We supply cutting machines to small steel fabricators, who mostly own a plasma source and still cut plate by hand.
We want a CNC plasma cutting table of our own to build and sell to them.

1. It must cut anywhere on a 1500 x 3000 mm sheet and carry 7 kN, a full steel sheet 20 mm thick set down by crane.
2. Both horizontal axes must run at 250 mm/s and reach that speed within 50 mm. Parts must be true to ±0.5 mm.
3. It takes a 105 A machine torch with a 35 mm barrel, 335 mm long, 2 kg with its share of the lead. The tip must lift at least 50 mm clear of a 20 mm plate.
4. It must find the plate's surface by itself before each pierce. The torch must not sink when the power fails.
5. A 100 N knock along the table, 80 mm above the torch tip, must do no lasting harm.
6. Everything, moving parts included, must stay within a floor bay of 4.3 x 2.6 m. The bed lies 700 to 900 mm above the floor. The table weighs no more than 750 kg, so that customers can place it with a forklift.
7. It stands among sparks, slag and metal dust, on floors up to 15 mm out of level.
8. One person must be able to change the burnt bed parts without tools and rake out slag from the end.
9. The control cabinet and plasma source stand apart and connect at one place. Drives run on 48 V. An emergency stop must be in reach at the loading end.
10. We expect to build 40 a year. We have the usual machine works with welding, machining, sheet work, sawing, finishing and assembly, and regular suppliers of castings, forgings, mouldings, printed parts, gears, springs, plating and motion components.

---

**What loads the table**

Two loads matter, and they hardly meet. The plate brings 7 kN straight down. The torch brings almost nothing, but it has to follow a path at 250 mm/s. So I want a bed that takes abuse and a light gantry on rails beside it.

Reaching 250 mm/s within 50 mm needs 0.63 m/s². I design for 1 m/s², which takes 31 mm.

**Moving a gantry 3 m without whip or skew**

A ball screw is the first idea for the long axis. A 25 mm screw with a 10 mm lead must turn at 1500 rpm for 250 mm/s, and over 3.4 m it whips below 600 rpm however its ends are held. It loses. A rack has no such limit, so I take module 1.5 racks.

One motor on one side would barely do for force. But the rails are 1820 mm apart and each truck's guide blocks only 260 mm, so 0.02 mm of give in the blocks becomes 0.14 mm at the other end. I drive both sides.

Each side gets a 3 N m stepper with a 17-tooth pinion straight on its shaft. The pitch radius is 12.75 mm, so a turn is 80.1 mm and full speed is 187 rpm. At half its holding torque a motor gives about 115 N. With the carriage parked beside it, the worse side moves an estimated 45 kg. That asks 45 N for acceleration and about 20 N for friction and chain drag, 65 N in all. The cross axis uses the same drive for about 15 kg.

The price of having no gearbox is a full step of 0.40 mm, so the drivers run 16 microsteps. At 65 N of the 235 N stall force the rotor lags by about 0.07 mm.

Each of these motors sits on a hinged plate. A locked screw sets the tooth depth, and a spring holds that screw against its lug. The spring's 72 N acts at twice the pinion's lever, giving 144 N at the mesh. A stalled motor parts the teeth with 235 × (tan 20° + 7.75/43) = 128 N, so they stay in.

**A beam that is free to twist at one end**

The beam is a 100 x 60 x 5 tube, 1830 mm long. With 150 N at mid-span it sags 0.1 mm, little beside a 1.5 mm cutting height.

Bolting it rigidly to both trucks looks stiffest. But if one rail is 0.5 mm out over a truck's 260 mm, the closed tube is twisted by 1.9 mrad and answers with about 150 N m, or nearly 600 N on the blocks. So only the far end is bolted down. The near end carries a turned stub in a 40 mm pillow block, where it can turn and slide 1.5 mm each way. The slide takes up errors of gauge and the beam's growth, 0.7 mm for 30 °C. The stub is hollow, and the near motor's cable runs through it.

**Lift and touch**

A rack on the lift would put 51 N × 12.75 mm = 0.65 N m on an unpowered motor. A ball screw with a 4 mm lead leaves 0.03 N m, so I use the screw. At 42 mm/s the 1.2 N m motor still has about 0.4 N m, which gives 560 N.

The torch clamp rides on its own short rail and is free to rise 39 mm. When the tip touches the plate the clamp stays behind, and after 4 mm a sensor loses sight of a screw head in its side. The clamp is phenolic laminate, so it insulates the torch.

The 100 N knock acts 131 mm below the middle of the float blocks. They are 36 mm apart, so each takes about 360 N and 50 N of direct load, against 3.9 kN static. If both long drives stall on the tip, 470 N at 211 mm makes 99 N m, and those blocks bear 141 N m.

**A bed that is meant to burn**

The slats are 3 x 90 mm bare mild steel in 28 rows, two to a row. Straight across, a cross cut could follow one slat for its whole length. I set them at a slant, the middle of each row 62 mm behind its ends, so such a cut stays on a slat for about 100 mm at worst. They drop into slotted combs and lift out by hand. There are 42 mm to burn before the plate comes down to the combs. A 3 mm plate may sink 5 mm before the lift runs out of travel for touching it; from then on the torch is set lower in its clamp.

Combs and rests stand on cross tubes. Each comb runs over three of them, so the busiest tube takes 5/16 of the plate, 2.2 kN over 1566 mm, which makes about 24 N/mm² at its screw holes. Posts and sills carry this to the floor ties. Short spacers join the pan to the side members, so bed and rails keep their places.

The side members are 100 x 100 x 3 tube on five legs each. Their wall is too thin for good M5 threads, so an 8 mm strip on top takes the rail and rack screws. The strips are not milled. The rails are levelled on shims, and the racks are set off them with a gauge block.

**Making 40 a year**

Forty tables repay no moulds or dies. The frame is sawn S235 tube, and walls and trays are laser-cut and bent sheet. Most holes that must line up are drilled after welding. The carriage upright is milled after welding, because its lift blocks need true seats. The torch plate, lift mount and nut bracket are milled 6061. Rails, racks, motors, ball screw, chains, sensors and feet are bought.

Dividers in the long chain keep the torch lead away from motor and sensor leads. All leads meet at one panel on the front leg. The cutting current returns through slats, unpainted lands and a 25 mm² wire, at 4.2 A/mm².

Assembly starts with the welded frame on its feet. Panels, combs, walls and slats follow, then rails, racks and trucks. The beam is built on a bench and lowered on. The carriage goes on complete with its lift, then chains and plugs. Motors and sensors unplug for service.

**Against the brief**

- **Reach: met, narrowly.** Between the sensors the torch covers x −752 to 812 and y −1675 to 1535. A centred sheet has 2 mm to spare at its near edge, so it is better laid 30 mm toward the far side.
- **7 kN: met with the plate at rest.** The six feet take about 2.2 kN each on average and are rated at 800 kg, so even one that bore its whole side's 6.6 kN would hold. The sills are stressed most, at about 80 N/mm², and S235 yields at 235. A hard landing from the crane is to be tested.
- **Speed and run-up: met by calculation,** 115 N against 65 N.
- **±0.5 mm: to be tested.** Coarse steps, backlash, the racks' pitch errors and the carriage's single rail all add to it, and no encoder notices a lost step. Their sum has to be worked out before the test.
- **Torch: met.** It fits the clamp, and the tip clears a 20 mm plate by 65 mm, where 50 are asked.
- **Finding the plate: met on fresh slats, missed on burnt ones.** The float has 39 mm and needs 4. On burnt slats the torch has to be reset in its clamp. To end that, the lift needs 42 − 5 = 37 mm more travel downward, with longer rails and screw. The float has to be worked out with it. On a 20 mm plate the lift can push the torch up 30.5 mm before it meets its lower stop, which the float allows. With 37 mm more that becomes 67.5 mm, and a dead float sensor would cost the torch.
- **Sinking at power loss: to be tested.** There is no brake, only the motor's detent torque, which with the screw's friction must hold 0.03 N m. If it doesn't, the lift motor needs a brake.
- **100 N knock: met at the guides.** The torch barrel and its clamp are to be tested. Nothing breaks away in a hard crash, so both must also be tried at the drives' 470 N, and a breakaway mount added if either fails.
- **Floor bay: met,** 3.84 x 2.36 m of the 4.3 x 2.6 m, with the chain loops at the ends of travel. The torch chain's loop then stands about 290 mm outside the far truck.
- **Bed height: met,** 790 mm, between 700 and 900.
- **Mass: met by estimate,** 565 to 630 kg against 750, to be weighed.
- **Dust: to be tested.** The long and cross rails have only their blocks' wipers, and the racks and the ball screw lie open. Whatever wears or jams must get a cover or bellows.
- **Floor: met.** The feet have 20 mm of adjustment up and 29 mm down.
- **Slats and slag: met for the slats,** which lift out. The combs and rests burn more slowly. Socket screws would need a key there, so three M5 wing screws hold each of them. A trial must show that spatter doesn't seize them. Slag falls to the shop floor, and each end is open 390 mm high above its tie, with 95 mm under the ties for the rake. Sparks fly out there too, and shutting them in is missed. Lift-off steel skirts must close the frame down to the floor all round while it cuts. How they follow a floor 15 mm out of level, pass the feet and ties, and make way for the rake and the forks has to be worked out.
- **Connection, 48 V and stop: met.** The gantry can push 470 N, and one stop button at the near front corner would leave the far side with none. So each front corner has a button, and the two are in series. The far one's lead crosses in front of the pan, above the open end.
- **Volume: met.** It takes welding and drilling jigs, but no moulds or dies.

The table has neither water nor fume extraction, so the customer must provide a hood. We have to work out the air flow it needs, and sell no table without one.

The model that follows has neither the skirts nor the longer lift. Besides the tests named above, three things hold up its release:

1. Shut in the sparks.
2. Size the fume hood.
3. Lengthen the lift and its float.

design.py (build123d, millimetres) builds the pieces and their assembly, and ends with product, the parts list, where each made piece names the folder of its shop programs. Its other words: bodies: what moves as one, the first standing still; joins: how the copies of a body hold; joints: a tree, each at 0 in the pose drawn; stops: copies that meet at the end of a range; loops: pins that close a linkage; couples: gears, screws, belts and cables; springs: their two ends; cables: drawn only; order: each copy with the way it comes from, and how far; show: about six seconds of the product at work; carries: the load of its use; yearly: how many are made in a year; spec: the ratings, loads, sizes and flows of such a product; drives: what moves each axis; tools: tool points with their payload. Part 1 of 4:

FILE: design.py
"""Gantry CNC plasma cutting table for 1500 x 3000 sheet. x runs along the beam, y along the table; the near side is -x."""
import math
from collections import namedtuple

from build123d import *


RIGHT, LEFT, BACK, FRONT, UP, DOWN = (1, 0, 0), (-1, 0, 0), (0, 1, 0), (0, -1, 0), (0, 0, 1), (0, 0, -1)
SIDES = (-1, 1)  # near and far, or front and back
ON, UNDER = (Align.CENTER, Align.CENTER, Align.MIN), (Align.CENTER, Align.CENTER, Align.MAX)
PITCH = {3: 0.5, 4: 0.7, 5: 0.8, 6: 1, 8: 1, 10: 1, 12: 1, 16: 2, 20: 1, 36: 1.5, 40: 1.5}
CLEAR = {3: 3.4, 4: 4.5, 5: 5.5, 6: 6.6, 14: 15.5, 16: 18}

Tube = namedtuple("Tube", "axis w h wall length")  # w lies along the next axis, h along the one after
Fold = namedtuple("Fold", "points thick radius")  # the middle of a bent sheet in x and z, and its inner bend radius
Holes = namedtuple("Holes", "spots along d depth tapped blind reamed sink", defaults=(False, False, False, 0))
Guide = namedtuple("Guide", "width height waist pitch hole head sink top gap block_w block_l steel_l bolts thread deep")
Motor = namedtuple("Motor", "side length flange front rear shaft reach flat")
RivetNut = namedtuple("RivetNut", "hole length thread neck")
Lug = namedtuple("Lug", "stud palm thick reach tube barrel")
Plug = namedtuple("Plug", "thread stub ring length cable")  # stub: the length of the thread that it screws onto
Chain = namedtuple("Chain", "name pitch width height bar pin links lower bend run sense bays", defaults=((),))  # run: the upper run's heading; sense: 1 if the fixed end holds the first link square, -1 if the moving end does


def grid(x, y, z=0):
    return [(i * x / 2, j * y / 2, z) for i in SIDES for j in SIDES]


def row(count, pitch, middle=0):
    return [middle + (k - (count - 1) / 2) * pitch for k in range(count)]


# ---- Bought units
GUIDE_20 = Guide(20, 17.5, 14.6, 60, 6, 9.5, 8.5, 30, 4.6, 44, 77.5, 50.5, (36, 32), 5, 6)  # profile rail 20
GUIDE_15 = Guide(15, 10, 12.6, 40, 3.5, 6, 4.5, 16, 4, 32, 42.1, 26.7, (20, 25), 3, 4)  # miniature rail 15
GUIDE_12 = Guide(12, 8, 10, 25, 3.5, 6, 4.5, 13, 3, 27, 34.7, 21.7, (15, 20), 3, 3.5)  # miniature rail 12
DRIVE_MOTOR = Motor(60, 86, 6.5, 12, 16, 10, 32, 25)  # NEMA 24
LIFT_MOTOR = Motor(56.4, 56, 5, 10, 14, 8, 21, 15)  # NEMA 23
MOTOR_BOLTS, MOTOR_PILOT, MOTOR_PILOT_H, MOTOR_FLAT = 47.14, 38.1, 1.6, 0.5  # NEMA 23 face
MODULE, TEETH, PRESSURE, BACKLASH = 1.5, 17, 20, 0.1
TOOTH_PITCH, PINION_R = math.pi * MODULE, MODULE * TEETH / 2
RACK, RACK_SCREW_PITCH, RACK_SCREW_BACK = 20, 125, 8
PILLOW_H, PILLOW_L, PILLOW_W, PILLOW_BOLTS, PILLOW_FOOT, PILLOW_TOP, PILLOW_BODY = 49.2, 184, 54, 137, 18, 98, 35  # UCP208
INSERT_BORE, INSERT_BALL, INSERT_L, INSERT_SHORT, INSERT_OUTER, INSERT_RIM = 40, 80, 49.2, 19, 21, 51.8
BUFFER_D, BUFFER_TIP, BUFFER_H, BUFFER_PLATE, BUFFER_STUD = 25, 21, 15, 2, (6, 18)  # 165 N/mm
SENSOR_D, SENSOR_THREAD, SENSOR_GAP, SENSOR_NUT = 12, 55, 2, 2.5
SENSOR_PLUG, MOTOR_PLUG, PLUG_GAP = Plug(8, 8, 10, 32, 4), Plug(12, 8, 15, 38, 7), 1  # M8 A and M12 T to IEC 61076-2, keyed
FOOT_D, FOOT_H, FOOT_STUD, FOOT_BALL = 80, 35, 80, 21
TORCH_D, TORCH_L, CUT_HEIGHT = 35, 335, 1.5
SOCKET_D, SENSOR_SOCKET_D, SOCKET_BOOT, TORCH_SOCKET_D = 20, 12, 30, 40
STOP_BOX, STOP_BASE, STOP_LID, STOP_TALL, STOP_WALL, STOP_FIX, STOP_GLAND = 68, 27, 53, 92, 2.5, (40, 54), 22
WORK_LUG, EARTH_LUG = Lug(6, 14, 2.5, 29, 9.5, 13), Lug(5, 8.5, 1.7, 16, 4.8, 7)  # for 25 and 4 mm2
RIVET_NUTS = {4: RivetNut(6, 8.7, 4.5, 4.7), 5: RivetNut(7, 9.8, 5.5, 5.6), 6: RivetNut(9, 11.2, 6.5, 7.2)}  # as set, flush in the thin tubes
RIVET_SINK = 0.5

# ---- Side frames
FRAME_X, FRAME_Y = 915, 120  # middle of a side member
MEMBER = Tube("Y", 100, 100, 3, 3690)
MEMBER_TOP = 677
STRINGER = Tube("Y", 60, 100, 2.5, 3400)
STRINGER_TOP, LEG_MIDDLE, LEG_PITCH = 155, 85, 830
STRINGER_Z = STRINGER_TOP - STRINGER.w / 2
LEG = Tube("Z", 100, 60, 2.5, MEMBER_TOP - MEMBER.w - STRINGER_TOP)
LEG_YS, FOOT_YS = row(5, LEG_PITCH, LEG_MIDDLE), row(3, 2 * LEG_PITCH, LEG_MIDDLE)
TIE, TIE_YS = Tube("X", 100, 60, 2.5, 2 * FRAME_X - STRINGER.h), row(3, 1490)
PAD_SIZE, PAD_T = (80, 60), 16
PAD_Z = STRINGER_TOP - STRINGER.w - PAD_T
SEAT_W, SEAT_T = 90, 8
# Each rack is set off its rail with a gauge block. The long and cross rails are levelled on foil shims, which are left out
SEAT_TOP = MEMBER_TOP + SEAT_T
FRAME_FACE = FRAME_X + MEMBER.h / 2
VENT = 4
FRAME_LABEL, FRAME_LABEL_AT = (100, 50), (-FRAME_FACE, -1555, 629)

# ---- Pan frame and pan
PAN_X, PAN_Y, PAN_Z = 823, 1598, 665  # outer faces and top of the pan frame
PAN_RAIL = Tube("Y", 120, 40, 2, 2 * PAN_Y)
PAN_INSIDE = PAN_X - PAN_RAIL.h
END_RAIL = Tube("X", 60, 120, 2, 2 * PAN_INSIDE)
BEARER = Tube("X", 100, 60, 3, 2 * PAN_INSIDE)
SILL = Tube("Y", 40, 60, 2, 2 * PAN_Y)
SILL_TOP = STRINGER_TOP + SILL.w
POST, POST_X = Tube("Z", 30, 120, 2, PAN_Z - PAN_RAIL.w - SILL_TOP), PAN_X - PAN_RAIL.h / 2
SPACER, SPACER_YS, SPACER_Z = Tube("X", 60, 40, 2, FRAME_X - MEMBER.h / 2 - PAN_X), row(3, 1200), 605
BAY, POST_SPAN = 785, 663
BAY_YS = row(4, BAY)
PANEL_L, PANEL_H, PANEL_T, PANEL_Z, PANEL_SCREWS, PANEL_PILOT = 740, 340, 1.2, 372, 260, 3.8
SLAT_TOP, SLAT_H, SLAT_T, SLAT_L, SLAT_R, SLAT_CORNER = 790, 90, 3, 784, 6000, 15
SLAT_ROWS, SLAT_PITCH, SLAT_BOW, SLAT_OVERHANG = 28, 110, 62, 38
SLAT_NOTCH = (5, 10)
COMB_INNER, COMB_OUTER, COMB_TOP, COMB_L, COMB_SLOT, COMB_BOLT_X = 40, 750, 748, 1568, 3.8, 18
COMB = Fold(((30, 1), (0, 1), (0, COMB_TOP - PAN_Z)), 2, 2)
SLAT_REST, SLAT_REST_X = Fold(((30, 1), (0, 1), (0, SLAT_TOP - SLAT_H - PAN_Z - 1), (-60, SLAT_TOP - SLAT_H - PAN_Z - 1)), 2, 2), 255
COMB_XS = (-COMB_OUTER, -COMB_INNER, COMB_INNER, COMB_OUTER)
COMB_BOLT_YS = row(3, 768, BAY)
WALL_BOTTOM, WALL_FOLD, WALL_TOP, WALL_LEAN, WALL_SCREW_Z, RIM_Y = 635, 732, 785, 23, 650, 1572
SIDE_WALL = Fold(((1, 0), (1, WALL_FOLD - WALL_BOTTOM), (1 - WALL_LEAN, WALL_TOP - WALL_BOTTOM)), 2, 2)
END_WALL = Fold(((25, 1), (-1, 1), (-1, SLAT_TOP - PAN_Z - 1), (-14, SLAT_TOP - PAN_Z - 1)), 2, 2)
WALL_SCREW_YS, END_SCREW_XS, END_SCREW_OUT = row(5, 375, BAY), row(7, 250), 13
STRIP_W, STRIP_L, STRIP_T, STRIP_X, STRIP_Y, DISC_D, DISC_PITCH = 110, 850, 3, -672, -868, 100, 117
DISC_YS = row(3, DISC_PITCH, -242)

# ---- Long axis
GANTRY_Y = -655
RAIL_X, LONG_RAIL_L, RACK_X = 910, 3640, 937  # the rack's back
LONG_TEETH, LONG_TEETH_AHEAD, LONG_RACK_SCREWS = 712, 191, 27
LONG_RACK_Y = GANTRY_Y + (LONG_TEETH / 2 - LONG_TEETH_AHEAD) * TOOTH_PITCH
MESH = RACK - MODULE + PINION_R  # from a rack's back to its pinion's axis
MOTOR_X = RACK_X + MESH
TRUCK_X, TRUCK_T, TRUCK_BLOCKS = 925, 10, 260
TRUCK_INNER, TRUCK_OUTER, TRUCK_L, TRUCK_EDGE, TRUCK_END = 862, 1010, 360, 224, 945
TRUCK_Z = SEAT_TOP + GUIDE_20.top
TRUCK_TOP = TRUCK_Z + TRUCK_T
TRUCK_TUBE, TRUCK_LEGS = Tube("Y", 60, 60, 3, 200), 160
NEAR_LEG = Tube("Z", 60, 40, 3, 130)
NEAR_TOP = TRUCK_TOP + NEAR_LEG.length + TRUCK_TUBE.w
HOME_X, HOME_YS = 878, (112, 142)
# The truck plates' ends meet the buffers while 26 of rail is still ahead of the blocks. A crash at full speed and stall force squeezes each by 9 at most.
BUFFER_BLOCK, BUFFER_BOLTS = (45, 20, 48), 28
LONG_RANGE = [FRAME_Y - GANTRY_Y + s * ((LONG_RAIL_L - TRUCK_L) / 2 - BUFFER_H) for s in SIDES]
FLAG, FLAG_SCREWS = (16, 50, 5), 30  # it leaves 25 for a finger under the truck plate
LONG_TRIP = 20  # a sensor trips this far before the buffer, so the far truck's other sensor stays off its flag
PINION_WAY = 34

# ---- Sprung motor mounts, from the motor's axis with +x toward the rack
SWING_T, SWING_W, SWING_L, SWING_PIVOT, SWING_TAB = 5, 60, 108, (5, 43), 20
SWING_ANGLE, SWING_SETTING = 1.5, 1  # how far it yields, and how far the mesh screw can let it in
SPRING_Z, SPRING_OUTER, SPRING_WIRE, SPRING_COILS, SPRING_FITTED, SPRING_FREE = 23, 10, 1.4, 6, 20, 27
TAB_X, TAB_H, TAB_HOLE, MESH_SCREW_Z, MESH_SCREW_L = 37, 46, 7.4, 37, 25
SWING = Fold(((-SWING_W / 2, SWING_T / 2), (TAB_X + SWING_T / 2, SWING_T / 2), (TAB_X + SWING_T / 2, TAB_H)), SWING_T, SWING_T)
SPRING_LUG_X, SPRING_LUG = 51, (20, TAB_H, 8)
SHOULDER_D, SHOULDER_L, SHOULDER_THREAD, SWING_PLAY = 6, 10, 9.5, 0.1
PINION_FACE, PINION_L, PINION_HUB, PINION_DROP, SET_SCREW_ZS = 18, 37, 21, 38, (24, 32)
GUARD, GUARD_X, GUARD_H = Fold(((-23, 29), (-23, 2), (23, 2), (23, 29)), 4, 4), -22, 27
GUARD_HALF = GUARD.points[-1][0] + GUARD.thick / 2

# ---- Beam and cross axis
BEAM_NEAR, BEAM_FAR, BEAM_END_T, FAR_END_T, FAR_END_W, BEAM_FOOT = -875, 955, 10, 6, 180, (60, 190, 8)
BEAM = Tube("X", 100, 60, 5, BEAM_FAR - BEAM_NEAR)
BEAM_X, BEAM_Z = (BEAM_NEAR + BEAM_FAR) / 2, NEAR_TOP + PILLOW_H
BEAM_TOP, BEAM_BOTTOM, BEAM_BACK = BEAM_Z + BEAM.h / 2, BEAM_Z - BEAM.h / 2, GANTRY_Y + BEAM.w / 2
FAR_TOP = BEAM_BOTTOM - BEAM_FOOT[2]
FAR_LEG = NEAR_LEG._replace(length=FAR_TOP - TRUCK_TUBE.w - TRUCK_TOP)
STUB_COLLAR, STUB_BORE, STUB_MOUTH, STUB_SPIGOT, STUB_THREAD, STUB_RELIEF, STUB_NUT = 48, 22, 1.5, 36, (36, 16), 3, 12
STUB_FLOAT = 1.5  # the journal slides this far each way in the insert, which takes up the rails' gauge and the beam's heat; the nut seats on its end
STUB_SHOULDER = BEAM_NEAR - BEAM_END_T + TRUCK_X - INSERT_SHORT - STUB_FLOAT
STUB_JOURNAL = STUB_SHOULDER + INSERT_L + 2 * STUB_FLOAT
STUB_L = STUB_JOURNAL + STUB_RELIEF + STUB_THREAD[1]
CARRIAGE_X = -712
CROSS_RAIL_X, CROSS_RAIL_Y, CROSS_RAIL_L, CROSS_RACK_Y = 45, GANTRY_Y - 8, 1780, GANTRY_Y + 26
CROSS_MOTOR = (CARRIAGE_X - 5, CROSS_RACK_Y + MESH)
CROSS_TEETH, CROSS_TEETH_AHEAD, CROSS_RACK_SCREWS = 383, 33, 15
CROSS_RACK_X = CROSS_MOTOR[0] + (CROSS_TEETH / 2 - CROSS_TEETH_AHEAD) * TOOTH_PITCH
BASE_Z, BASE_W, BASE_BACK, CARRIAGE_BLOCKS = BEAM_TOP + GUIDE_20.top, 160, -560, 80
BASE_TOP = BASE_Z + TRUCK_T
CROSS_HOME_AT = (CARRIAGE_X - 95, CROSS_RACK_Y + RACK_SCREW_BACK)
BUFFER_LUG, BUFFER_LUG_XS, BUFFER_LUG_Z, BUFFER_LUG_HOLE = (26, 70, 10), (-810, 860), 950, 58  # behind the beam, where the carriage's pinion guard meets their buffers
CROSS_RANGE = [x - s * (BUFFER_LUG[2] / 2 + BUFFER_H + GUARD_HALF) - CROSS_MOTOR[0] for s, x in zip(SIDES, BUFFER_LUG_XS)]
FLAG_AHEAD = 3  # the sensor trips 8 before either buffer; at its rated force the drive stops the carriage in 4
CROSS_FLAG_XS = [CROSS_HOME_AT[0] + end - s * FLAG_AHEAD for s, end in zip(SIDES, CROSS_RANGE)]  # two bolts in the rack are the flags
UPRIGHT_Y, UPRIGHT_T, UPRIGHT_W, UPRIGHT_Z, UPRIGHT_H = -753, 8, 196, 957, 234  # y of its back
DATUM, BLOCK_SEAT_W = 2, 34
UPRIGHT_PLATE, UPRIGHT_CLAMPS = UPRIGHT_T + DATUM, ((0, 25), (40, 25), (40, 210))
GUSSET_T = 8
GUSSET = ((0, 0), (143, 0), (143, 56), (81, 126), (0, 126))  # from the upright's back and the base's top
GUSSET_WINDOWS = (((23, 30), (82, 30), (82, 88), (68, 104), (23, 104)), ((98, 30), (128, 30), (128, 52), (98, 62)))
BEAM_LABEL, TORCH_LABEL, LABEL_T = (140, 44), (164, 94), 1
BEAM_LABEL_X, TORCH_LABEL_Z = 870, 1137

# ---- Lift and float
LIFT_RANGE = (-15, 85)
SCREW_X, SCREW_Y = CARRIAGE_X - 40, -724
SCREW_D, SCREW_LEAD, SCREW_L, SCREW_JOURNAL, SCREW_END = 12, 4, 150, (10, 26), (8, 12)
NUT_Z, NUT_D, NUT_FLANGE, NUT_BODY, NUT_CIRCLE = 957, 24, (40, 30, 10), 30, 32
NUT_PLAY = 0.2  # the ball nut centres itself on the screw at the top of the stroke, where its flange is tightened from below
BEARING_D, BEARING_W, BEARING_RING = 26, 8, 15.1  # bearing 6000
MOUNT, MOUNT_Z, MOUNT_H, MOUNT_ROOM, MOUNT_NECK, MOUNT_FLOOR = 58, 1088, 61, 30, 21, 19
RETAINER, RETAINER_T, RETAINER_BORE, RETAINER_BOLTS = 50, 3, 20, 40
COUPLING_D, COUPLING_L, COUPLING_SCREW_X, COUPLING_SCREW_IN = 20, 25, 6.5, 4
COUPLING_Z, LOCK_NUT = SCREW_JOURNAL[1] + 1, (16, 8)
LIFT_RAIL_X, LIFT_RAIL_L, LIFT_BLOCK_ZS = 78, 225, (1069, 1145)  # at either stop 3 or more of rail stands out of the blocks
BLOCK_HOLE, BLOCK_COUNTERBORE = 3.6, (6.5, 3.5)
PLATE_W, PLATE_H, PLATE_T, PLATE_Z, PLATE_POCKET, PLATE_LIP, PLATE_CORNER = 200, 235, 20, 960, 10, 4, 5.5
LIFT_RAIL_Z, RAIL_SEAT_W = PLATE_Z + LIFT_RAIL_L / 2, 2 * LIFT_RAIL_X + GUIDE_15.width
LIFT_STOP, LIFT_STOP_SCREWS = (36, 20, 10), 20  # the plate's top lip lands on it, in line with the ball screw
POCKET_Y = UPRIGHT_Y - UPRIGHT_T - GUIDE_15.top
PLATE_Y = POCKET_Y - PLATE_T + PLATE_POCKET  # its front
BRACKET_W, BRACKET_SCREW_Z, BRACKET_SCREWS = 32, 984, 18
BRACKET_Z = NUT_Z + NUT_FLANGE[2]
LIFT_HOME_X, LIFT_HOME_Z = 40, 1110  # the sensor sees a screw head in the plate 4 before either stop
FLOAT_RAIL_L, FLOAT_RAIL_Z, STOP_PIN, STOP_PIN_DEEP, STOP_PIN_TIGHT = 110, 1025, (6, 20), 8, 0.03
FLOAT_BLOCKS = 36
FLOAT_TRAVEL = FLOAT_RAIL_L - FLOAT_BLOCKS - GUIDE_12.block_l
FLOAT_Z = FLOAT_RAIL_Z - FLOAT_TRAVEL / 2
CLAMP_REACH, CLAMP_H, CLAMP_R, CLAMP_SEAT, CLAMP_SLIT, CLAMP_SLIT_X, PINCH_Y, PINCH_PITCH = 45, 60, 23, 30, 2, -15, 23, 36
CLAMP = ((CLAMP_R, 0), (CLAMP_R, 10), (13.5, CLAMP_REACH), (-13.5, CLAMP_REACH), (-13.5, 37.5), (-CLAMP_R, 28), (-CLAMP_R, 0))  # behind the ring
TORCH_Y, TORCH_Z = PLATE_Y - GUIDE_12.top - CLAMP_REACH, SLAT_TOP + STRIP_T + CUT_HEIGHT
PROBE_TRIP = 4  # the torch rises this far until the flag leaves the sensor
FLOAT_FLAG, FLOAT_FLAG_SEAT = (CLAMP[3][0], 40.5, (CLAMP_H + FLOAT_BLOCKS) / 2), 10  # a screw head on a spot face of the clamp, the only metal that the sensor sees
PROBE_Z, PROBE_OUT, PROBE_X = FLOAT_Z - CLAMP_H / 2 + FLOAT_FLAG[2], PLATE_Y - TORCH_Y - FLOAT_FLAG[1], CARRIAGE_X - 65
PROBE = Fold(((1, PROBE_OUT + 11), (1, 1), (42, 1)), 2, 2)
PROBE_SPAN = (BRACKET_SCREW_Z - 8, PROBE_Z + 12)

# ---- Cable chains, their trays and arms
LONG_CHAIN = Chain("Long", 50, 60, 36, 22, 14, 64, 32.75, 22.4, 179.2, -1, (9, 14.5, 23.5))  # bays for the sensor leads, the motor cables and the torch lead
TORCH_CHAIN = Chain("Torch", 50, 60, 36, 22, 14, 28, 3, 29.6, 177.6, 1)
SIGNAL_CHAIN = Chain("Signal", 42, 40, 26, 32, 8, 28, 20.3, 25.8, 180, 1)
CHEEK, CROSSBAR, TONGUE, TONGUE_HOLE, CHAIN_PLAY, CHAIN_STOP, DIVIDER = 5, 3, 46, 36, 0.1, 31, 1.5
TIE_TEETH, TIE_TOOTH = 4, (10, 4)  # the comb on each end bracket
TRAY_Z, TRAY_L, TRAY_FRONT, TRAY_SCREW_Z = 600, 1445, -917, 638
TRAY = Fold(((1, 50), (1, 1), (79, 1), (79, -14)), 2, 2)
TRAY_YS, TRAY_SCREW_YS = (TRAY_FRONT + TRAY_L / 2, TRAY_FRONT + 1 + 3 * TRAY_L / 2), row(4, 440)
BEAM_TRAY = Fold(((1, 40), (1, 1), (169, 1), (169, 20)), 2, 2)
BEAM_TRAY_X, BEAM_TRAY_L, BEAM_TRAY_SCREW_Z = 20, 1730, 30
BEAM_TRAY_SCREWS = row(5, 380)
SHELF_END, SHELF_W = 1190, 110  # the tray runs on past the far truck, under all of the torch chain's lower run at full travel
CHAIN_Y = -470
LONG_CHAIN_AT = (-1003, -852, TRAY_Z + TRAY.thick + LONG_CHAIN.height / 2)  # the pivots at the fixed ends
TORCH_CHAIN_AT = (295, CHAIN_Y, BEAM_BOTTOM + BEAM_TRAY.thick + TORCH_CHAIN.height / 2)
SIGNAL_CHAIN_AT = (-22, CHAIN_Y, BEAM_BOTTOM + BEAM_TRAY.thick + SIGNAL_CHAIN.height / 2)
GROMMET_HOLE, GROMMET_BORE, BEAM_ENTRY, TRAY_EXIT = 25, 19, (-690, BEAM_BACK, BEAM_Z + 4), (825, -578)
TRUCK_ARM = Fold(((2.5, -80), (2.5, -2.5), (106, -2.5)), 5, 5)
TORCH_ARM = Fold(((1.5, -36), (1.5, -1.5), (58, -1.5)), 3, 3)
SIGNAL_ARM = Fold(((1.5, -30), (1.5, -1.5), (33, -1.5)), 3, 3)
TRUCK_ARM_SCREW_ZS, TORCH_ARM_SCREWS, SIGNAL_ARM_SCREWS = (812, 838), ((15, 112), (60, 112)), ((92, 69), (112, 69))
SOCKET_PANEL, SOCKET_PANEL_T, SOCKET_PANEL_Z = (80, 300), 3, 305  # no wider than the tray above it
SOCKET_PANEL_AT = (-FRAME_FACE - SOCKET_PANEL[0] / 2, LEG_YS[0] - 15, SOCKET_PANEL_Z)
MOTOR_SOCKETS, STOP_SOCKETS = ((-19, 50), (-19, 88), (19, 50), (19, 88)), ((-19, -100), (19, -100))
SENSOR_SOCKETS = [(x, z) for z in (-44, -68) for x in row(3, 24)]
WORK_STUD, EARTH_STUD = (0, 128), (10, -125)
STOP_AT = (-FRAME_FACE, -1660, MEMBER_TOP - MEMBER.w / 2)


def headings(chain):
    """The way of each link from the fixed end: a lower run, the bend and an upper run."""
    return [min(max((k + 1 - chain.lower) * chain.bend, 0), chain.run) for k in range(chain.links)]


def pivots(chain):
    """The chain's pivots from its fixed end, along and up."""
    points = [(0, 0)]
    for heading in map(math.radians, headings(chain)):
        points.append((points[-1][0] + chain.pitch * math.cos(heading), points[-1][1] + chain.pitch * math.sin(heading)))
    return points


def rolled(chain, travel):
    """The chain when its moving end has gone that far toward the bend."""
    end_x, end_z = pivots(chain)[-1]
    for _ in range(40):
        x, z = pivots(chain)[-1]
        if math.hypot(end_x + travel - x, end_z - z) < 0.001:
            break
        chain = chain._replace(lower=chain.lower + (end_x + travel - x) / (2 * chain.pitch), bend=chain.bend * z / end_z)
    return chain


def bay_middles(chain):
    """Across a link, between its cheeks and dividers."""
    return [CHEEK - chain.width / 2 + sum(chain.bays[:k]) + k * DIVIDER + bay / 2 for k, bay in enumerate(chain.bays)]


def tongue_holes(chain):
    return Holes([(-TONGUE_HOLE, s * chain.width / 4, CROSSBAR - chain.height / 2) for s in SIDES], DOWN, CLEAR[5], CROSSBAR)


def facing(spot, along):
    """The place of a hole or screw that enters at spot and runs that way."""
    return Plane(origin=spot, z_dir=-Vector(along)).location


def spots(place, holes, sunk=0):
    return [(place * Pos(Vector(s) + Vector(holes.along) * sunk)).position for s in holes.spots]


def within(place, points):
    return [tuple((place.inverse() * Pos(p)).position) for p in points]


def screws(places, holes, grip=0):
    return [place * facing(s, holes.along) * Pos(0, 0, grip) for place in places for s in holes.spots]


def rail_holes(guide, length):
    return Holes([(x, 0, guide.height) for x in row(int((length - 10) // guide.pitch) + 1, guide.pitch)], DOWN, guide.hole, guide.height)


def block_holes(guide):
    return Holes(grid(*guide.bolts, guide.top), DOWN, guide.thread, guide.deep)


def rack_holes(xs):
    return Holes([(x, RACK_SCREW_BACK, RACK) for x in xs], DOWN, CLEAR[5], RACK)


def nut_holes(points, along, d, tube):
    return Holes(points, along, RIVET_NUTS[d].hole, tube.wall, sink=RIVET_NUTS[d].hole + 2 * RIVET_SINK)


def turned(side, x, y, z):
    """A place on the far side or at the back, or the same turned half round on the near side or at the front."""
    return Location((x, y, z), (0, 0, 90 - 90 * side))


def flipped(side, x, y, z, thick):
    """A flat piece on the far side, or turned over on the near side."""
    return Location((side * x, y, z + thick * (side < 0)), (0, 90 - 90 * side, 0))


def upright(x, y, z):
    """A place whose x lies across the table, y up and z toward the front."""
    return Plane((x, y, z), RIGHT, FRONT).location


# ---- Places: the frame
SEATS = [flipped(s, FRAME_X, FRAME_Y, MEMBER_TOP, SEAT_T) for s in SIDES]
MEMBERS = [Pos(s * FRAME_X, FRAME_Y, MEMBER_TOP - MEMBER.w / 2) for s in SIDES]
STRINGERS = [Pos(s * FRAME_X, LEG_MIDDLE, STRINGER_Z) for s in SIDES]
LEGS = [turned(s, s * FRAME_X, y, STRINGER_TOP + LEG.length / 2) for s in SIDES for y in LEG_YS]
FEET = [Pos(s * FRAME_X, y, FOOT_H) for s in SIDES for y in FOOT_YS]
SILLS = [Pos(s * (PAN_X - SILL.h / 2), 0, SILL_TOP - SILL.w / 2) for s in SIDES]
PAN_RAILS = [turned(s, s * (PAN_X - PAN_RAIL.h / 2), 0, PAN_Z - PAN_RAIL.w / 2) for s in SIDES]
POSTS = [turned(s, s * POST_X, y + e * POST_SPAN / 2, SILL_TOP + POST.length / 2) for s in SIDES for y in BAY_YS for e in SIDES]
END_RAILS = [turned(s, 0, s * (PAN_Y - END_RAIL.w / 2), PAN_Z - END_RAIL.h / 2) for s in SIDES]
BEARERS = [turned(s, 0, y, PAN_Z - BEARER.h / 2) for s, y in zip((-1, 1, 1), row(3, BAY))]
PANELS = [Plane((s * (POST_X - POST.w / 2), y, PANEL_Z), BACK, (-s, 0, 0)).location for s in SIDES for y in BAY_YS]
WALLS = [turned(s, s * PAN_X, 0, WALL_BOTTOM) for s in SIDES]
END_WALLS = [Location((0, s * RIM_Y, PAN_Z), (0, 0, 90 * s)) for s in SIDES]
LEADING_COMBS = [turned(e, s * x, 0, PAN_Z) for e, x in ((1, COMB_OUTER), (-1, COMB_INNER)) for s in SIDES]
TRAILING_COMBS = [turned(e, s * x, 0, PAN_Z) for e, x in ((1, COMB_INNER), (-1, COMB_OUTER)) for s in SIDES]
SLAT_RESTS = [turned(s, s * SLAT_REST_X, e * BAY, PAN_Z) for s in SIDES for e in SIDES]
TRAYS = [turned(-1, -FRAME_FACE, y, TRAY_Z) for y in TRAY_YS]
LONG_RAILS = [Location((s * RAIL_X, FRAME_Y, SEAT_TOP), (0, 0, 90)) for s in SIDES]
LONG_RACKS = [Location((s * RACK_X, LONG_RACK_Y, SEAT_TOP), (0, 0, -90 * s)) for s in SIDES]
BUFFER_BLOCKS = [turned(e, s * RAIL_X, FRAME_Y + e * (LONG_RAIL_L + BUFFER_BLOCK[1]) / 2, SEAT_TOP) for s in SIDES for e in SIDES]
LONG_SENSORS = ((-1, 0), (1, 0), (1, 1))  # side and end
LONG_FLAGS = [Pos(s * HOME_X, GANTRY_Y + HOME_YS[k] + LONG_RANGE[k] + SIDES[k] * (FLAG[1] / 2 - LONG_TRIP), SEAT_TOP) for s, k in LONG_SENSORS]
SOCKET_PLACE = upright(*SOCKET_PANEL_AT)
STOP, FAR_STOP = Plane(STOP_AT, FRONT, LEFT).location, Plane((-STOP_AT[0], *STOP_AT[1:]), BACK, RIGHT).location


SLAT_ARC = 2 * math.asin(math.hypot(COMB_OUTER - COMB_INNER, SLAT_BOW) / 2 / SLAT_R)  # from comb to comb
SLAT_NOTCHES = (SLAT_OVERHANG, SLAT_OVERHANG + SLAT_ARC * SLAT_R)  # along the slat from its outer end


def slat_place(side, y):
    """A slat passes through a slot of the outer comb and one of the inner comb, which lies further back."""
    at_comb = math.atan(SLAT_BOW / (COMB_OUTER - COMB_INNER)) - SLAT_ARC / 2
    at_end = at_comb - SLAT_OVERHANG / SLAT_R
    inward = [Vector(side * math.sin(a), math.cos(a)) for a in (at_comb, at_end)]
    end = Vector(side * COMB_OUTER, y - SLAT_BOW / 2, SLAT_TOP - SLAT_H / 2) + (inward[0] - inward[1]) * SLAT_R
    return Plane(end, (-side * math.cos(at_end), math.sin(at_end), 0), inward[1]).location


SLAT_YS = row(SLAT_ROWS, SLAT_PITCH)
NEAR_SLATS, FAR_SLATS = ([slat_place(s, y) for y in SLAT_YS] for s in SIDES)

# ---- Places: gantry, carriage and lifter
TRUCKS = [flipped(s, TRUCK_X, GANTRY_Y, TRUCK_Z, TRUCK_T) for s in SIDES]
LONG_BLOCKS = [Location((s * RAIL_X, GANTRY_Y + e * TRUCK_BLOCKS / 2, SEAT_TOP), (0, 0, 90)) for s in SIDES for e in SIDES]
NEAR_LEGS = [turned(-1, -TRUCK_X, GANTRY_Y + e * TRUCK_LEGS / 2, TRUCK_TOP + NEAR_LEG.length / 2) for e in SIDES]
FAR_LEGS = [turned(-e, TRUCK_X, GANTRY_Y + e * TRUCK_LEGS / 2, TRUCK_TOP + FAR_LEG.length / 2) for e in SIDES]
TRUCK_TUBES = [Pos(s * TRUCK_X, GANTRY_Y, top - TRUCK_TUBE.w / 2) for s, top in zip(SIDES, (NEAR_TOP, FAR_TOP))]
DRIVES = [*[turned(-s, s * MOTOR_X, GANTRY_Y, TRUCK_TOP) for s in SIDES], Location((*CROSS_MOTOR, BASE_TOP), (0, 0, -90))]
ROTORS = [drive * Pos(0, 0, SWING_T) * Rot(180, 0, 0) for drive in DRIVES]
MOTORS = [Location(rotor.position, (180, 0, 0)) for rotor in ROTORS]
PINIONS = [drive * Pos(0, 0, -PINION_DROP) for drive in DRIVES]
SPRINGS = [drive * facing((TAB_X, SWING_PIVOT[1], SPRING_Z), RIGHT) for drive in DRIVES]
SPRING_LUGS = [drive * Plane((SPRING_LUG_X, SWING_PIVOT[1], 0), BACK, RIGHT).location for drive in DRIVES]
GUARDS = [drive * Plane((GUARD_X, 0, -TRUCK_T), BACK, RIGHT).location for drive in DRIVES]
BEAM_PLACE = Pos(BEAM_X, GANTRY_Y, BEAM_Z)
STUB = facing((BEAM_NEAR - BEAM_END_T, GANTRY_Y, BEAM_Z), RIGHT)
PILLOW = Location((-TRUCK_X, GANTRY_Y, NEAR_TOP), (0, 0, -90))
CROSS_RAIL, CROSS_RACK = Pos(CROSS_RAIL_X, CROSS_RAIL_Y, BEAM_TOP), Pos(CROSS_RACK_X, CROSS_RACK_Y, BEAM_TOP)
CROSS_BLOCKS = [Pos(CARRIAGE_X + s * CARRIAGE_BLOCKS / 2, CROSS_RAIL_Y, BEAM_TOP) for s in SIDES]
BUFFER_LUGS = [Plane((x + s * BUFFER_LUG[2] / 2, BEAM_BACK + BUFFER_LUG[0] / 2, BUFFER_LUG_Z), (0, -s, 0), (-s, 0, 0)).location for s, x in zip(SIDES, BUFFER_LUG_XS)]
BEAM_TRAY_PLACE = Location((BEAM_TRAY_X, BEAM_BACK, BEAM_BOTTOM), (0, 0, 90))
BASE, UPRIGHT = Pos(CARRIAGE_X, UPRIGHT_Y, BASE_Z), upright(CARRIAGE_X, UPRIGHT_Y, UPRIGHT_Z)
GUSSETS = [Plane((CARRIAGE_X + x, UPRIGHT_Y, BASE_TOP), BACK, RIGHT).location for x in (-BASE_W / 2, BASE_W / 2 - GUSSET_T)]
MOUNT_PLACE, NUT_BRACKET = Pos(SCREW_X, SCREW_Y, MOUNT_Z), Pos(SCREW_X, SCREW_Y, BRACKET_Z)
LIFT_MOTOR_PLACE = MOUNT_PLACE * Pos(0, 0, MOUNT_H) * Rot(180, 0, 0)
PLATE = upright(CARRIAGE_X, PLATE_Y, PLATE_Z)
LIFT_STOP_PLACE = upright(SCREW_X, UPRIGHT_Y - UPRIGHT_PLATE, PLATE_Z + PLATE_H - PLATE_LIP + LIFT_RANGE[0] - LIFT_STOP[1] / 2)
LIFT_RAILS = [Plane((CARRIAGE_X + s * LIFT_RAIL_X, POCKET_Y, LIFT_RAIL_Z), UP, BACK).location for s in SIDES]
LIFT_BLOCKS = [rail * Pos(z - LIFT_RAIL_Z, 0, 0) for rail in LIFT_RAILS for z in LIFT_BLOCK_ZS]
FLOAT_RAIL, *FLOAT_BLOCK_PLACES = (Plane((CARRIAGE_X, PLATE_Y, z), UP, FRONT).location for z in (FLOAT_RAIL_Z, *row(2, FLOAT_BLOCKS, FLOAT_Z)))
CLAMP_PLACE, TORCH = Pos(CARRIAGE_X, TORCH_Y, FLOAT_Z - CLAMP_H / 2), Pos(CARRIAGE_X, TORCH_Y, TORCH_Z)
PROBE_PLACE = upright(PROBE_X, PLATE_Y, PROBE_Z)
SENSORS = [  # each by its face; the body lies behind
    *[facing((s * HOME_X, GANTRY_Y + HOME_YS[k], SEAT_TOP + FLAG[2] + SENSOR_GAP), DOWN) for s, k in LONG_SENSORS],
    facing((*CROSS_HOME_AT, BASE_Z), DOWN),
    facing((CARRIAGE_X + LIFT_HOME_X, POCKET_Y + 5 + SENSOR_GAP, LIFT_HOME_Z), FRONT),
    facing((CARRIAGE_X + FLOAT_FLAG[0] - 5 - SENSOR_GAP, PLATE_Y - PROBE_OUT, PROBE_Z), RIGHT)]
PROBE_TAB = SENSORS[5].position.X - PROBE_X
SENSOR_PLUGS = [sensor * Pos(0, 0, SENSOR_THREAD + PLUG_GAP) for sensor in SENSORS]
SENSOR_NUTS = [*[s * Pos(0, 0, TRUCK_TOP - s.position.Z) for s in SENSORS[:3]], SENSORS[3] * Pos(0, 0, TRUCK_T), SENSORS[4] * Pos(0, 0, UPRIGHT_Y - SENSORS[4].position.Y),
               *[SENSORS[5] * Pos(0, 0, z) for z in (PROBE_TAB, PROBE_TAB - PROBE.thick - SENSOR_NUT)]]
CHAINS = (LONG_CHAIN, TORCH_CHAIN, SIGNAL_CHAIN)
CHAIN_PLACES = [Location(at, (0, 0, turn)) for at, turn in ((LONG_CHAIN_AT, 90), (TORCH_CHAIN_AT, 0), (SIGNAL_CHAIN_AT, 180))]
LINKS = [[place * Location((x, 0, z), (0, -heading, 0)) for (x, z), heading in zip(pivots(chain), headings(chain) + [0])] for place, chain in zip(CHAIN_PLACES, CHAINS)]  # and, last, the moving end
FIXED_ENDS, MOVING_ENDS = ([spots(links[end], tongue_holes(chain), CROSSBAR) for links, chain in zip(LINKS, CHAINS)] for end in (0, -1))
ARMS = [Location((-TRUCK_X, GANTRY_Y + TRUCK_TUBE.length / 2, MOVING_ENDS[0][0].Z), (0, 0, 90)),
        Pos(CARRIAGE_X + BASE_W / 2, UPRIGHT_Y, MOVING_ENDS[1][0].Z), Pos(CARRIAGE_X - BASE_W / 2 + GUSSET_T, UPRIGHT_Y, MOVING_ENDS[2][0].Z)]
CHAIN_SCREWS = [Pos(p) * Pos(0, 0, CROSSBAR) for end in FIXED_ENDS + MOVING_ENDS for p in end]
CHAIN_NUTS = [facing(p - Vector(0, 0, fold.thick), UP) for end, fold in zip(FIXED_ENDS + MOVING_ENDS, (TRAY, BEAM_TRAY, BEAM_TRAY, TRUCK_ARM, TORCH_ARM, SIGNAL_ARM)) for p in end]
WORK_LUGS = [Location((END_SCREW_XS[0], -RIM_Y - END_SCREW_OUT, PAN_Z + END_WALL.thick), (0, 0, -135)), SOCKET_PLACE * Location((*WORK_STUD, SOCKET_PANEL_T), (0, 0, 90))]

# ---- Holes, in each piece's own coordinates
LONG_RAIL_HOLES, CROSS_RAIL_HOLES = rail_holes(GUIDE_20, LONG_RAIL_L), rail_holes(GUIDE_20, CROSS_RAIL_L)
LIFT_RAIL_HOLES, FLOAT_RAIL_HOLES = rail_holes(GUIDE_15, LIFT_RAIL_L), rail_holes(GUIDE_12, FLOAT_RAIL_L)
LONG_RACK_HOLES = rack_holes(row(LONG_RACK_SCREWS, RACK_SCREW_PITCH))
CROSS_RACK_HOLES = rack_holes([*[CROSS_FLAG_XS[0] + k * RACK_SCREW_PITCH - CROSS_RACK_X for k in range(CROSS_RACK_SCREWS)], CROSS_FLAG_XS[1] - CROSS_RACK_X])
FLAG_HOLES = [Holes([(0, y, FLAG[2]) for y in row(2, FLAG_SCREWS)], DOWN, CLEAR[5], FLAG[2], sink=11.4)]
BUFFER_BLOCK_HOLES = [Holes([(x, 0, BUFFER_BLOCK[2]) for x in row(2, BUFFER_BOLTS)], DOWN, CLEAR[6], BUFFER_BLOCK[2]),
                      Holes([(0, -BUFFER_BLOCK[1] / 2, GUIDE_20.top + TRUCK_T / 2)], BACK, BUFFER_STUD[0], BUFFER_BLOCK[1], tapped=True)]
BUFFER_LUG_HOLES = [Holes([(0, BUFFER_LUG_HOLE, BUFFER_LUG[2])], DOWN, BUFFER_STUD[0], BUFFER_LUG[2], tapped=True)]
SEAT_HOLES = [Holes(within(SEATS[1], spots(LONG_RAILS[1], LONG_RAIL_HOLES, GUIDE_20.height) + spots(LONG_RACKS[1], LONG_RACK_HOLES, RACK)
                           + [p for flag in LONG_FLAGS[1:] for p in spots(flag, FLAG_HOLES[0], FLAG[2])]), DOWN, 5, SEAT_T, tapped=True),
              Holes(within(SEATS[1], [p for block in BUFFER_BLOCKS[2:] for p in spots(block, BUFFER_BLOCK_HOLES[0], BUFFER_BLOCK[2])]), DOWN, 6, SEAT_T, tapped=True)]
MEMBER_TOP_HOLES = [[holes._replace(spots=[(s * x, y, MEMBER.w / 2) for x, y, _ in holes.spots], depth=MEMBER.wall) for holes in SEAT_HOLES] for s in SIDES]  # in line with the seat's
TRAY_HOLES = [Holes([(TRAY.thick, y, TRAY_SCREW_Z - TRAY_Z) for y in TRAY_SCREW_YS], LEFT, CLEAR[6], TRAY.thick),
              Holes(within(TRAYS[0], FIXED_ENDS[0]), DOWN, CLEAR[5], TRAY.thick)]
STOP_HOLES = Holes([(s * STOP_FIX[0] / 2, s * STOP_FIX[1] / 2, STOP_WALL) for s in SIDES], DOWN, CLEAR[4], STOP_WALL)
MEMBER_HOLES = [nut_holes(within(MEMBERS[0], [p for tray in TRAYS for p in spots(tray, TRAY_HOLES[0], TRAY.thick)]), RIGHT, 6, MEMBER),
                nut_holes(within(MEMBERS[0], spots(STOP, STOP_HOLES, STOP_WALL)), RIGHT, 4, MEMBER)]
FAR_MEMBER_HOLES = [nut_holes(within(MEMBERS[1], spots(FAR_STOP, STOP_HOLES, STOP_WALL)), LEFT, 4, MEMBER)]
STRINGER_HOLES = [Holes([(0, y - LEG_MIDDLE, -STRINGER.w / 2) for y in FOOT_YS], UP, CLEAR[16], STRINGER.wall)]
PAD_HOLES = [Holes([(0, 0, PAD_T)], DOWN, 16, PAD_T, tapped=True)]
LEG_HOLES = [Holes([(-LEG.w / 2, 0, 0)], RIGHT, VENT, LEG.wall)]
TIE_HOLES, SPACER_HOLES = ([Holes([(0, 0, -tube.h / 2)], UP, VENT, tube.wall)] for tube in (TIE, SPACER))
PANEL_HOLES = [Holes(grid(POST_SPAN, PANEL_SCREWS, PANEL_T), DOWN, CLEAR[5], PANEL_T)]
POST_HOLES = [Holes([(-POST.w / 2, 0, PANEL_Z - SILL_TOP - POST.length / 2 + s * PANEL_SCREWS / 2) for s in SIDES], RIGHT, PANEL_PILOT, POST.wall)]
PAN_RAIL_HOLES = [nut_holes([(PAN_RAIL.h / 2, s * y, WALL_SCREW_Z - PAN_Z + PAN_RAIL.w / 2) for s in SIDES for y in WALL_SCREW_YS], LEFT, 6, PAN_RAIL)]
END_WALL_HOLES = [Holes([(END_SCREW_OUT, x, END_WALL.thick) for x in END_SCREW_XS], DOWN, CLEAR[6], END_WALL.thick)]
COMB_HOLES = [Holes([(COMB_BOLT_X, y, COMB.thick) for y in COMB_BOLT_YS], DOWN, CLEAR[5] + 0.5, COMB.thick)]
SLAT_REST_HOLES = [COMB_HOLES[0]._replace(spots=[(x, y - BAY, z) for x, y, z in COMB_HOLES[0].spots])]
GRID_BOLTS = [p for places, holes in ((LEADING_COMBS + TRAILING_COMBS, COMB_HOLES[0]), (SLAT_RESTS, SLAT_REST_HOLES[0])) for place in places for p in spots(place, holes, COMB.thick)]
END_RAIL_HOLES = [nut_holes(within(END_RAILS[1], spots(END_WALLS[1], END_WALL_HOLES[0], END_WALL.thick)), DOWN, 6, END_RAIL),
                  nut_holes(within(END_RAILS[1], [p for p in GRID_BOLTS if p.Y > BAY + 1]), DOWN, 5, END_RAIL),
                  Holes([(0, 0, -END_RAIL.h / 2)], UP, VENT, END_RAIL.wall)]
MIDDLE_BEARER_HOLES, BEARER_HOLES = ([nut_holes(within(place, [p for p in GRID_BOLTS if abs(p.Y - place.position.Y) < BEARER.w]), DOWN, 5, BEARER)] for place in BEARERS[1:])
SOCKET_PANEL_HOLES = [Holes([(*at, SOCKET_PANEL_T)], DOWN, CLEAR[lug.stud], SOCKET_PANEL_T) for at, lug in ((WORK_STUD, WORK_LUG), (EARTH_STUD, EARTH_LUG))]
PIVOT_HOLES = Holes([(SWING_PIVOT[0], s * SWING_PIVOT[1], 0) for s in SIDES], DOWN, 5, TRUCK_T, tapped=True)
TRUCK_HOLES = [Holes(within(TRUCKS[1], [p for block in LONG_BLOCKS[2:] for p in spots(block, block_holes(GUIDE_20), -TRUCK_T)]), DOWN, CLEAR[5], TRUCK_T),
               PIVOT_HOLES._replace(spots=within(TRUCKS[1], spots(DRIVES[1], PIVOT_HOLES))),
               Holes([(HOME_X - TRUCK_X, y, TRUCK_T) for y in HOME_YS], DOWN, SENSOR_D, TRUCK_T, tapped=True)]
NEAR_LEG_HOLES = [nut_holes([(0, -NEAR_LEG.h / 2, z - TRUCK_TOP - NEAR_LEG.length / 2) for z in TRUCK_ARM_SCREW_ZS], BACK, 6, NEAR_LEG)]
FAR_LEG_HOLES = [Holes([(0, FAR_LEG.h / 2, 0)], FRONT, VENT, FAR_LEG.wall)]
TRUCK_TUBE_HOLES = [Holes([(0, s * PILLOW_BOLTS / 2, TRUCK_TUBE.w / 2) for s in SIDES], DOWN, CLEAR[14], TRUCK_TUBE.wall)]
SWING_HOLES = [Holes(grid(MOTOR_BOLTS, MOTOR_BOLTS, SWING_T), DOWN, 4, SWING_T, tapped=True),
               Holes([(SWING_PIVOT[0], -SWING_PIVOT[1], SWING_T)], DOWN, SHOULDER_D + 0.05, SWING_T, reamed=True),
               Holes([(TAB_X + SWING_T, SWING_PIVOT[1], SPRING_Z)], LEFT, TAB_HOLE, SWING_T),
               Holes([(TAB_X, SWING_PIVOT[1], MESH_SCREW_Z)], RIGHT, 5, SWING_T, tapped=True)]
SPRING_LUG_HOLES = [Holes([(0, SPRING_Z, SPRING_LUG[2])], DOWN, 5, SPRING_LUG[2], tapped=True)]
PINION_HOLES = [Holes([(PINION_HUB / 2, 0, z) for z in SET_SCREW_ZS], LEFT, 5, 7, tapped=True)]
BEAM_TRAY_HOLES = [Holes([(BEAM_TRAY.thick, y, BEAM_TRAY_SCREW_Z) for y in BEAM_TRAY_SCREWS], LEFT, CLEAR[5], BEAM_TRAY.thick),
                   Holes(within(BEAM_TRAY_PLACE, FIXED_ENDS[1] + FIXED_ENDS[2]), DOWN, CLEAR[5], BEAM_TRAY.thick),
                   Holes(within(BEAM_TRAY_PLACE, [(*TRAY_EXIT, BEAM_BOTTOM + BEAM_TRAY.thick)]), DOWN, GROMMET_HOLE, BEAM_TRAY.thick)]
BEAM_HOLES = [Holes(within(BEAM_PLACE, spots(CROSS_RAIL, CROSS_RAIL_HOLES, GUIDE_20.height) + spots(CROSS_RACK, CROSS_RACK_HOLES, RACK)), DOWN, 5, BEAM.wall, tapped=True),
              Holes(within(BEAM_PLACE, spots(BEAM_TRAY_PLACE, BEAM_TRAY_HOLES[0], BEAM_TRAY.thick)), FRONT, 5, BEAM.wall, tapped=True),
              Holes(within(BEAM_PLACE, [BEAM_ENTRY]), FRONT, GROMMET_HOLE, BEAM.wall)]
BASE_HOLES = [Holes(within(BASE, [p for block in CROSS_BLOCKS for p in spots(block, block_holes(GUIDE_20), -TRUCK_T)]), DOWN, CLEAR[5], TRUCK_T),
              PIVOT_HOLES._replace(spots=within(BASE, spots(DRIVES[2], PIVOT_HOLES))),
              Holes(within(BASE, [(*CROSS_HOME_AT, BASE_TOP)]), DOWN, SENSOR_D, TRUCK_T, tapped=True)]
MOUNT_HOLES = [Holes(grid(MOTOR_BOLTS, MOTOR_BOLTS, MOUNT_H), DOWN, 4, 9, tapped=True, blind=True),
               Holes(grid(RETAINER_BOLTS, RETAINER_BOLTS), UP, 3, 6.5, tapped=True, blind=True),
               Holes([(s * 11, -MOUNT / 2, z) for s in SIDES for z in (14, 42)], BACK, 5, 12, tapped=True, blind=True),
               Holes([(COUPLING_SCREW_X, MOUNT / 2, COUPLING_Z + z) for z in (COUPLING_SCREW_IN, COUPLING_L - COUPLING_SCREW_IN)], FRONT, 8, MOUNT / 2)]  # for the coupling's key

LIFT_STOP_HOLES = [Holes([(x, 0, LIFT_STOP[2]) for x in row(2, LIFT_STOP_SCREWS)], DOWN, CLEAR[5], LIFT_STOP[2])]
UPRIGHT_HOLES = [Holes(within(UPRIGHT, [p for block in LIFT_BLOCKS for p in spots(block, block_holes(GUIDE_15), -UPRIGHT_T)]), UP, BLOCK_HOLE, UPRIGHT_T),
                 Holes(within(UPRIGHT, spots(MOUNT_PLACE, MOUNT_HOLES[2], -UPRIGHT_PLATE)), DOWN, CLEAR[5], UPRIGHT_PLATE),
                 Holes([(LIFT_HOME_X, LIFT_HOME_Z - UPRIGHT_Z, UPRIGHT_PLATE)], DOWN, SENSOR_D, UPRIGHT_PLATE, tapped=True),
                 Holes(within(UPRIGHT, spots(LIFT_STOP_PLACE, LIFT_STOP_HOLES[0], LIFT_STOP[2])), DOWN, 5, UPRIGHT_PLATE, tapped=True),
                 Holes([(*p, UPRIGHT_PLATE) for p in UPRIGHT_CLAMPS], DOWN, CLEAR[5], UPRIGHT_PLATE)]
GUSSET_HOLES = [Holes([(*p, GUSSET_T) for p in TORCH_ARM_SCREWS + SIGNAL_ARM_SCREWS], DOWN, 5, GUSSET_T, tapped=True)]
RETAINER_HOLES = [Holes(grid(RETAINER_BOLTS, RETAINER_BOLTS), UP, CLEAR[3], RETAINER_T)]
NUT_BOLTS = NUT_CIRCLE * math.cos(math.radians(45))
BRACKET_HOLES = [Holes(grid(NUT_BOLTS, NUT_BOLTS), UP, 4, 8, tapped=True, blind=True),
                 Holes([(s * BRACKET_SCREWS / 2, POCKET_Y - SCREW_Y, BRACKET_SCREW_Z - BRACKET_Z) for s in SIDES], BACK, 5, 10, tapped=True, blind=True)]
PLATE_FLOOR = PLATE_T - PLATE_POCKET
PLATE_HOLES = [Holes(within(PLATE, [p for rail in LIFT_RAILS for p in spots(rail, LIFT_RAIL_HOLES, GUIDE_15.height)]), UP, 3, 5.5, tapped=True, blind=True),
               Holes([(LIFT_HOME_X, LIFT_HOME_Z - end - PLATE_Z, -PLATE_FLOOR) for end in LIFT_RANGE], UP, 5, PLATE_FLOOR, tapped=True),
               Holes(within(PLATE, spots(FLOAT_RAIL, FLOAT_RAIL_HOLES, GUIDE_12.height)), DOWN, 3, 5.5, tapped=True, blind=True),
               Holes(within(PLATE, spots(NUT_BRACKET, BRACKET_HOLES[1], -PLATE_FLOOR)), DOWN, CLEAR[5], PLATE_FLOOR),
               Holes([(0, FLOAT_RAIL_Z - PLATE_Z + s * (FLOAT_RAIL_L + STOP_PIN[0]) / 2, 0) for s in SIDES], DOWN, STOP_PIN[0] - STOP_PIN_TIGHT, PLATE_FLOOR, reamed=True)]
CLAMP_BOLTS = [(x, middle + z) for middle in row(2, FLOAT_BLOCKS, CLAMP_H / 2) for z, x, _ in grid(*GUIDE_12.bolts)]
PINCH_ZS = row(2, PINCH_PITCH, CLAMP_H / 2)
CLAMP_HOLES = [Holes([(x, CLAMP_SEAT, z) for x, z in CLAMP_BOLTS], BACK, CLEAR[3], CLAMP_REACH - CLAMP_SEAT),
               Holes([(-CLAMP_R, PINCH_Y, z) for z in PINCH_ZS], RIGHT, CLEAR[5], CLAMP_R + CLAMP_SLIT_X - CLAMP_SLIT),
               Holes([(CLAMP_SLIT_X, PINCH_Y, z) for z in PINCH_ZS], RIGHT, 5, 14, tapped=True, blind=True),
               Holes([FLOAT_FLAG], RIGHT, 5, 14, tapped=True, blind=True)]
CLAMP_KEY_WAY = 6  # the blocks' screws pass through the ring
PROBE_HOLES = [Holes(within(PROBE_PLACE, spots(PLATE, PLATE_HOLES[3], -PROBE.thick)), DOWN, CLEAR[5], PROBE.thick),
               Holes([(0, 0, PROBE_OUT)], RIGHT, SENSOR_D + 0.2, PROBE.thick)]
ARM_HOLES = [[Holes(within(arm, fixings), LEFT, d, fold.thick), Holes(within(arm, end), DOWN, CLEAR[5], fold.thick)] for arm, fold, d, end, fixings in zip(
    ARMS, (TRUCK_ARM, TORCH_ARM, SIGNAL_ARM), (CLEAR[6], CLEAR[5], CLEAR[5]), MOVING_ENDS,
    (spots(NEAR_LEGS[1], NEAR_LEG_HOLES[0], -TRUCK_ARM.thick), spots(GUSSETS[1], GUSSET_HOLES[0], -TORCH_ARM.thick)[:2], spots(GUSSETS[0], GUSSET_HOLES[0], -SIGNAL_ARM.thick)[2:]))]
RIVETED = {6: [("Pan rail", PAN_RAILS, PAN_RAIL_HOLES[0]), ("End rail", END_RAILS, END_RAIL_HOLES[0]), ("Near member", MEMBERS[:1], MEMBER_HOLES[0]), ("Near truck leg", NEAR_LEGS, NEAR_LEG_HOLES[0])],
           5: [("End rail", END_RAILS, END_RAIL_HOLES[1]), ("Bearer", BEARERS[::2], BEARER_HOLES[0]), ("Middle bearer", BEARERS[1:2], MIDDLE_BEARER_HOLES[0])],
           4: [("Near member", MEMBERS[:1], MEMBER_HOLES[1]), ("Far member", MEMBERS[1:], FAR_MEMBER_HOLES[0])]}
RIVET_SEATS = {d: [(f"{name}-{k}", seat) for name, places, holes in tubes for k, place in enumerate(places, 1) for seat in screws([place], holes)] for d, tubes in RIVETED.items()}
del RIVET_SEATS[6][-4:-2]  # the front leg's holes only vent it
EARTH_LUGS = [SOCKET_PLACE * Location((*EARTH_STUD, 0), (180, 0, 90)),  # behind the panel, on the beam's tray and on the carriage
              *[Plane(spots(BEAM_TRAY_PLACE, BEAM_TRAY_HOLES[0])[k], LEFT, BACK).location for k in (-1, len(BEAM_TRAY_SCREWS) // 2)],
              Plane(spots(ARMS[2], ARM_HOLES[2][0])[1], BACK, RIGHT).location]


def wall_holes(hand):
    return [Holes([(SIDE_WALL.thick, hand * y, WALL_SCREW_Z - WALL_BOTTOM) for y in WALL_SCREW_YS], LEFT, CLEAR[6], SIDE_WALL.thick)]


# ---- Features that many pieces share
def drill(sets):
    for holes in sets:
        with Locations(*[facing(s, holes.along) for s in holes.spots]):
            if holes.sink:
                CounterSinkHole(holes.d / 2, holes.sink / 2, holes.depth + 0.5, 90)
            elif holes.blind:
                Cylinder(holes.d / 2, holes.depth, align=UNDER, mode=Mode.SUBTRACT)
                Cylinder((holes.d - PITCH[holes.d]) / 2, holes.depth + 2 * PITCH[holes.d], align=UNDER, mode=Mode.SUBTRACT)
            else:
                Cylinder(holes.d / 2, holes.depth + 0.5, align=UNDER, mode=Mode.SUBTRACT)


def sawn_tube(tube, holes=()):
    with BuildPart() as piece:
        with BuildSketch({"X": Plane.YZ, "Y": Plane.ZX, "Z": Plane.XY}[tube.axis]):
            RectangleRounded(tube.w, tube.h, 2 * tube.wall)
            RectangleRounded(tube.w - 2 * tube.wall, tube.h - 2 * tube.wall, tube.wall, mode=Mode.SUBTRACT)
        extrude(amount=tube.length / 2, both=True)
        drill(holes)
    return piece.part


def sawn_bar(size, holes):
    with BuildPart() as piece:
        Box(*size, align=ON)
        drill(holes)
    return piece.part


def welded_lug(size, holes):
    width, height, thick = size
    with BuildPart() as lug:
        with BuildSketch() as face:
            Rectangle(width, height, align=(Align.CENTER, Align.MIN))
            fillet(face.vertices().group_by(Axis.Y)[-1], 5)
        extrude(amount=thick)
        drill(holes)
    return lug.part


def flat_plate(width, length, thick, corner, holes=()):
    with BuildPart() as piece:
        with BuildSketch():
            RectangleRounded(width, length, corner)
        extrude(amount=thick)
        drill(holes)
    return piece.part


def folded(fold, start, end):
    """Bent sheet of that section, from start to end along y."""
    with BuildPart() as sheet:
        with BuildSketch(Plane.XZ.offset(-start)):
            with BuildLine():
                FilletPolyline(*fold.points, radius=fold.radius + fold.thick / 2)
            trace(line_width=fold.thick)
        extrude(amount=end - start, dir=BACK)
    return sheet.part


def revolved(*outline):
    with BuildPart() as piece:
        with BuildSketch(Plane.XZ):
            with BuildLine():
                Polyline(*outline, close=True)
            make_face()
        revolve(axis=Axis.Z)
    return piece.part


def outline(points):
    with BuildLine() as line:
        Polyline(*points, close=True)
    return line.edges()


# ---- The welded frame
def make_near_member():
    return sawn_tube(MEMBER, MEMBER_TOP_HOLES[0] + MEMBER_HOLES)


def make_far_member():
    return sawn_tube(MEMBER, MEMBER_TOP_HOLES[1] + FAR_MEMBER_HOLES)


def make_stringer():
    return sawn_tube(STRINGER, STRINGER_HOLES)


def make_leg():
    return sawn_tube(LEG, LEG_HOLES)


def make_tie():
    return sawn_tube(TIE, TIE_HOLES)


def make_seat_strip():
    return sawn_bar((SEAT_W, MEMBER.length, SEAT_T), SEAT_HOLES)


def make_buffer_block():
    return sawn_bar(BUFFER_BLOCK, BUFFER_BLOCK_HOLES)


def make_long_flag():
    return sawn_bar(FLAG, FLAG_HOLES)


def make_frame_label():
    return flat_plate(*FRAME_LABEL, LABEL_T, 2)


def make_foot_pad():
    return flat_plate(*PAD_SIZE, PAD_T, 6, PAD_HOLES)


def make_sill():
    return sawn_tube(SILL)


def make_post():
    return sawn_tube(POST, POST_HOLES)


def make_pan_rail():
    return sawn_tube(PAN_RAIL, PAN_RAIL_HOLES)


def make_end_rail():
    return sawn_tube(END_RAIL, END_RAIL_HOLES)


def make_bearer():
    return sawn_tube(BEARER, BEARER_HOLES)
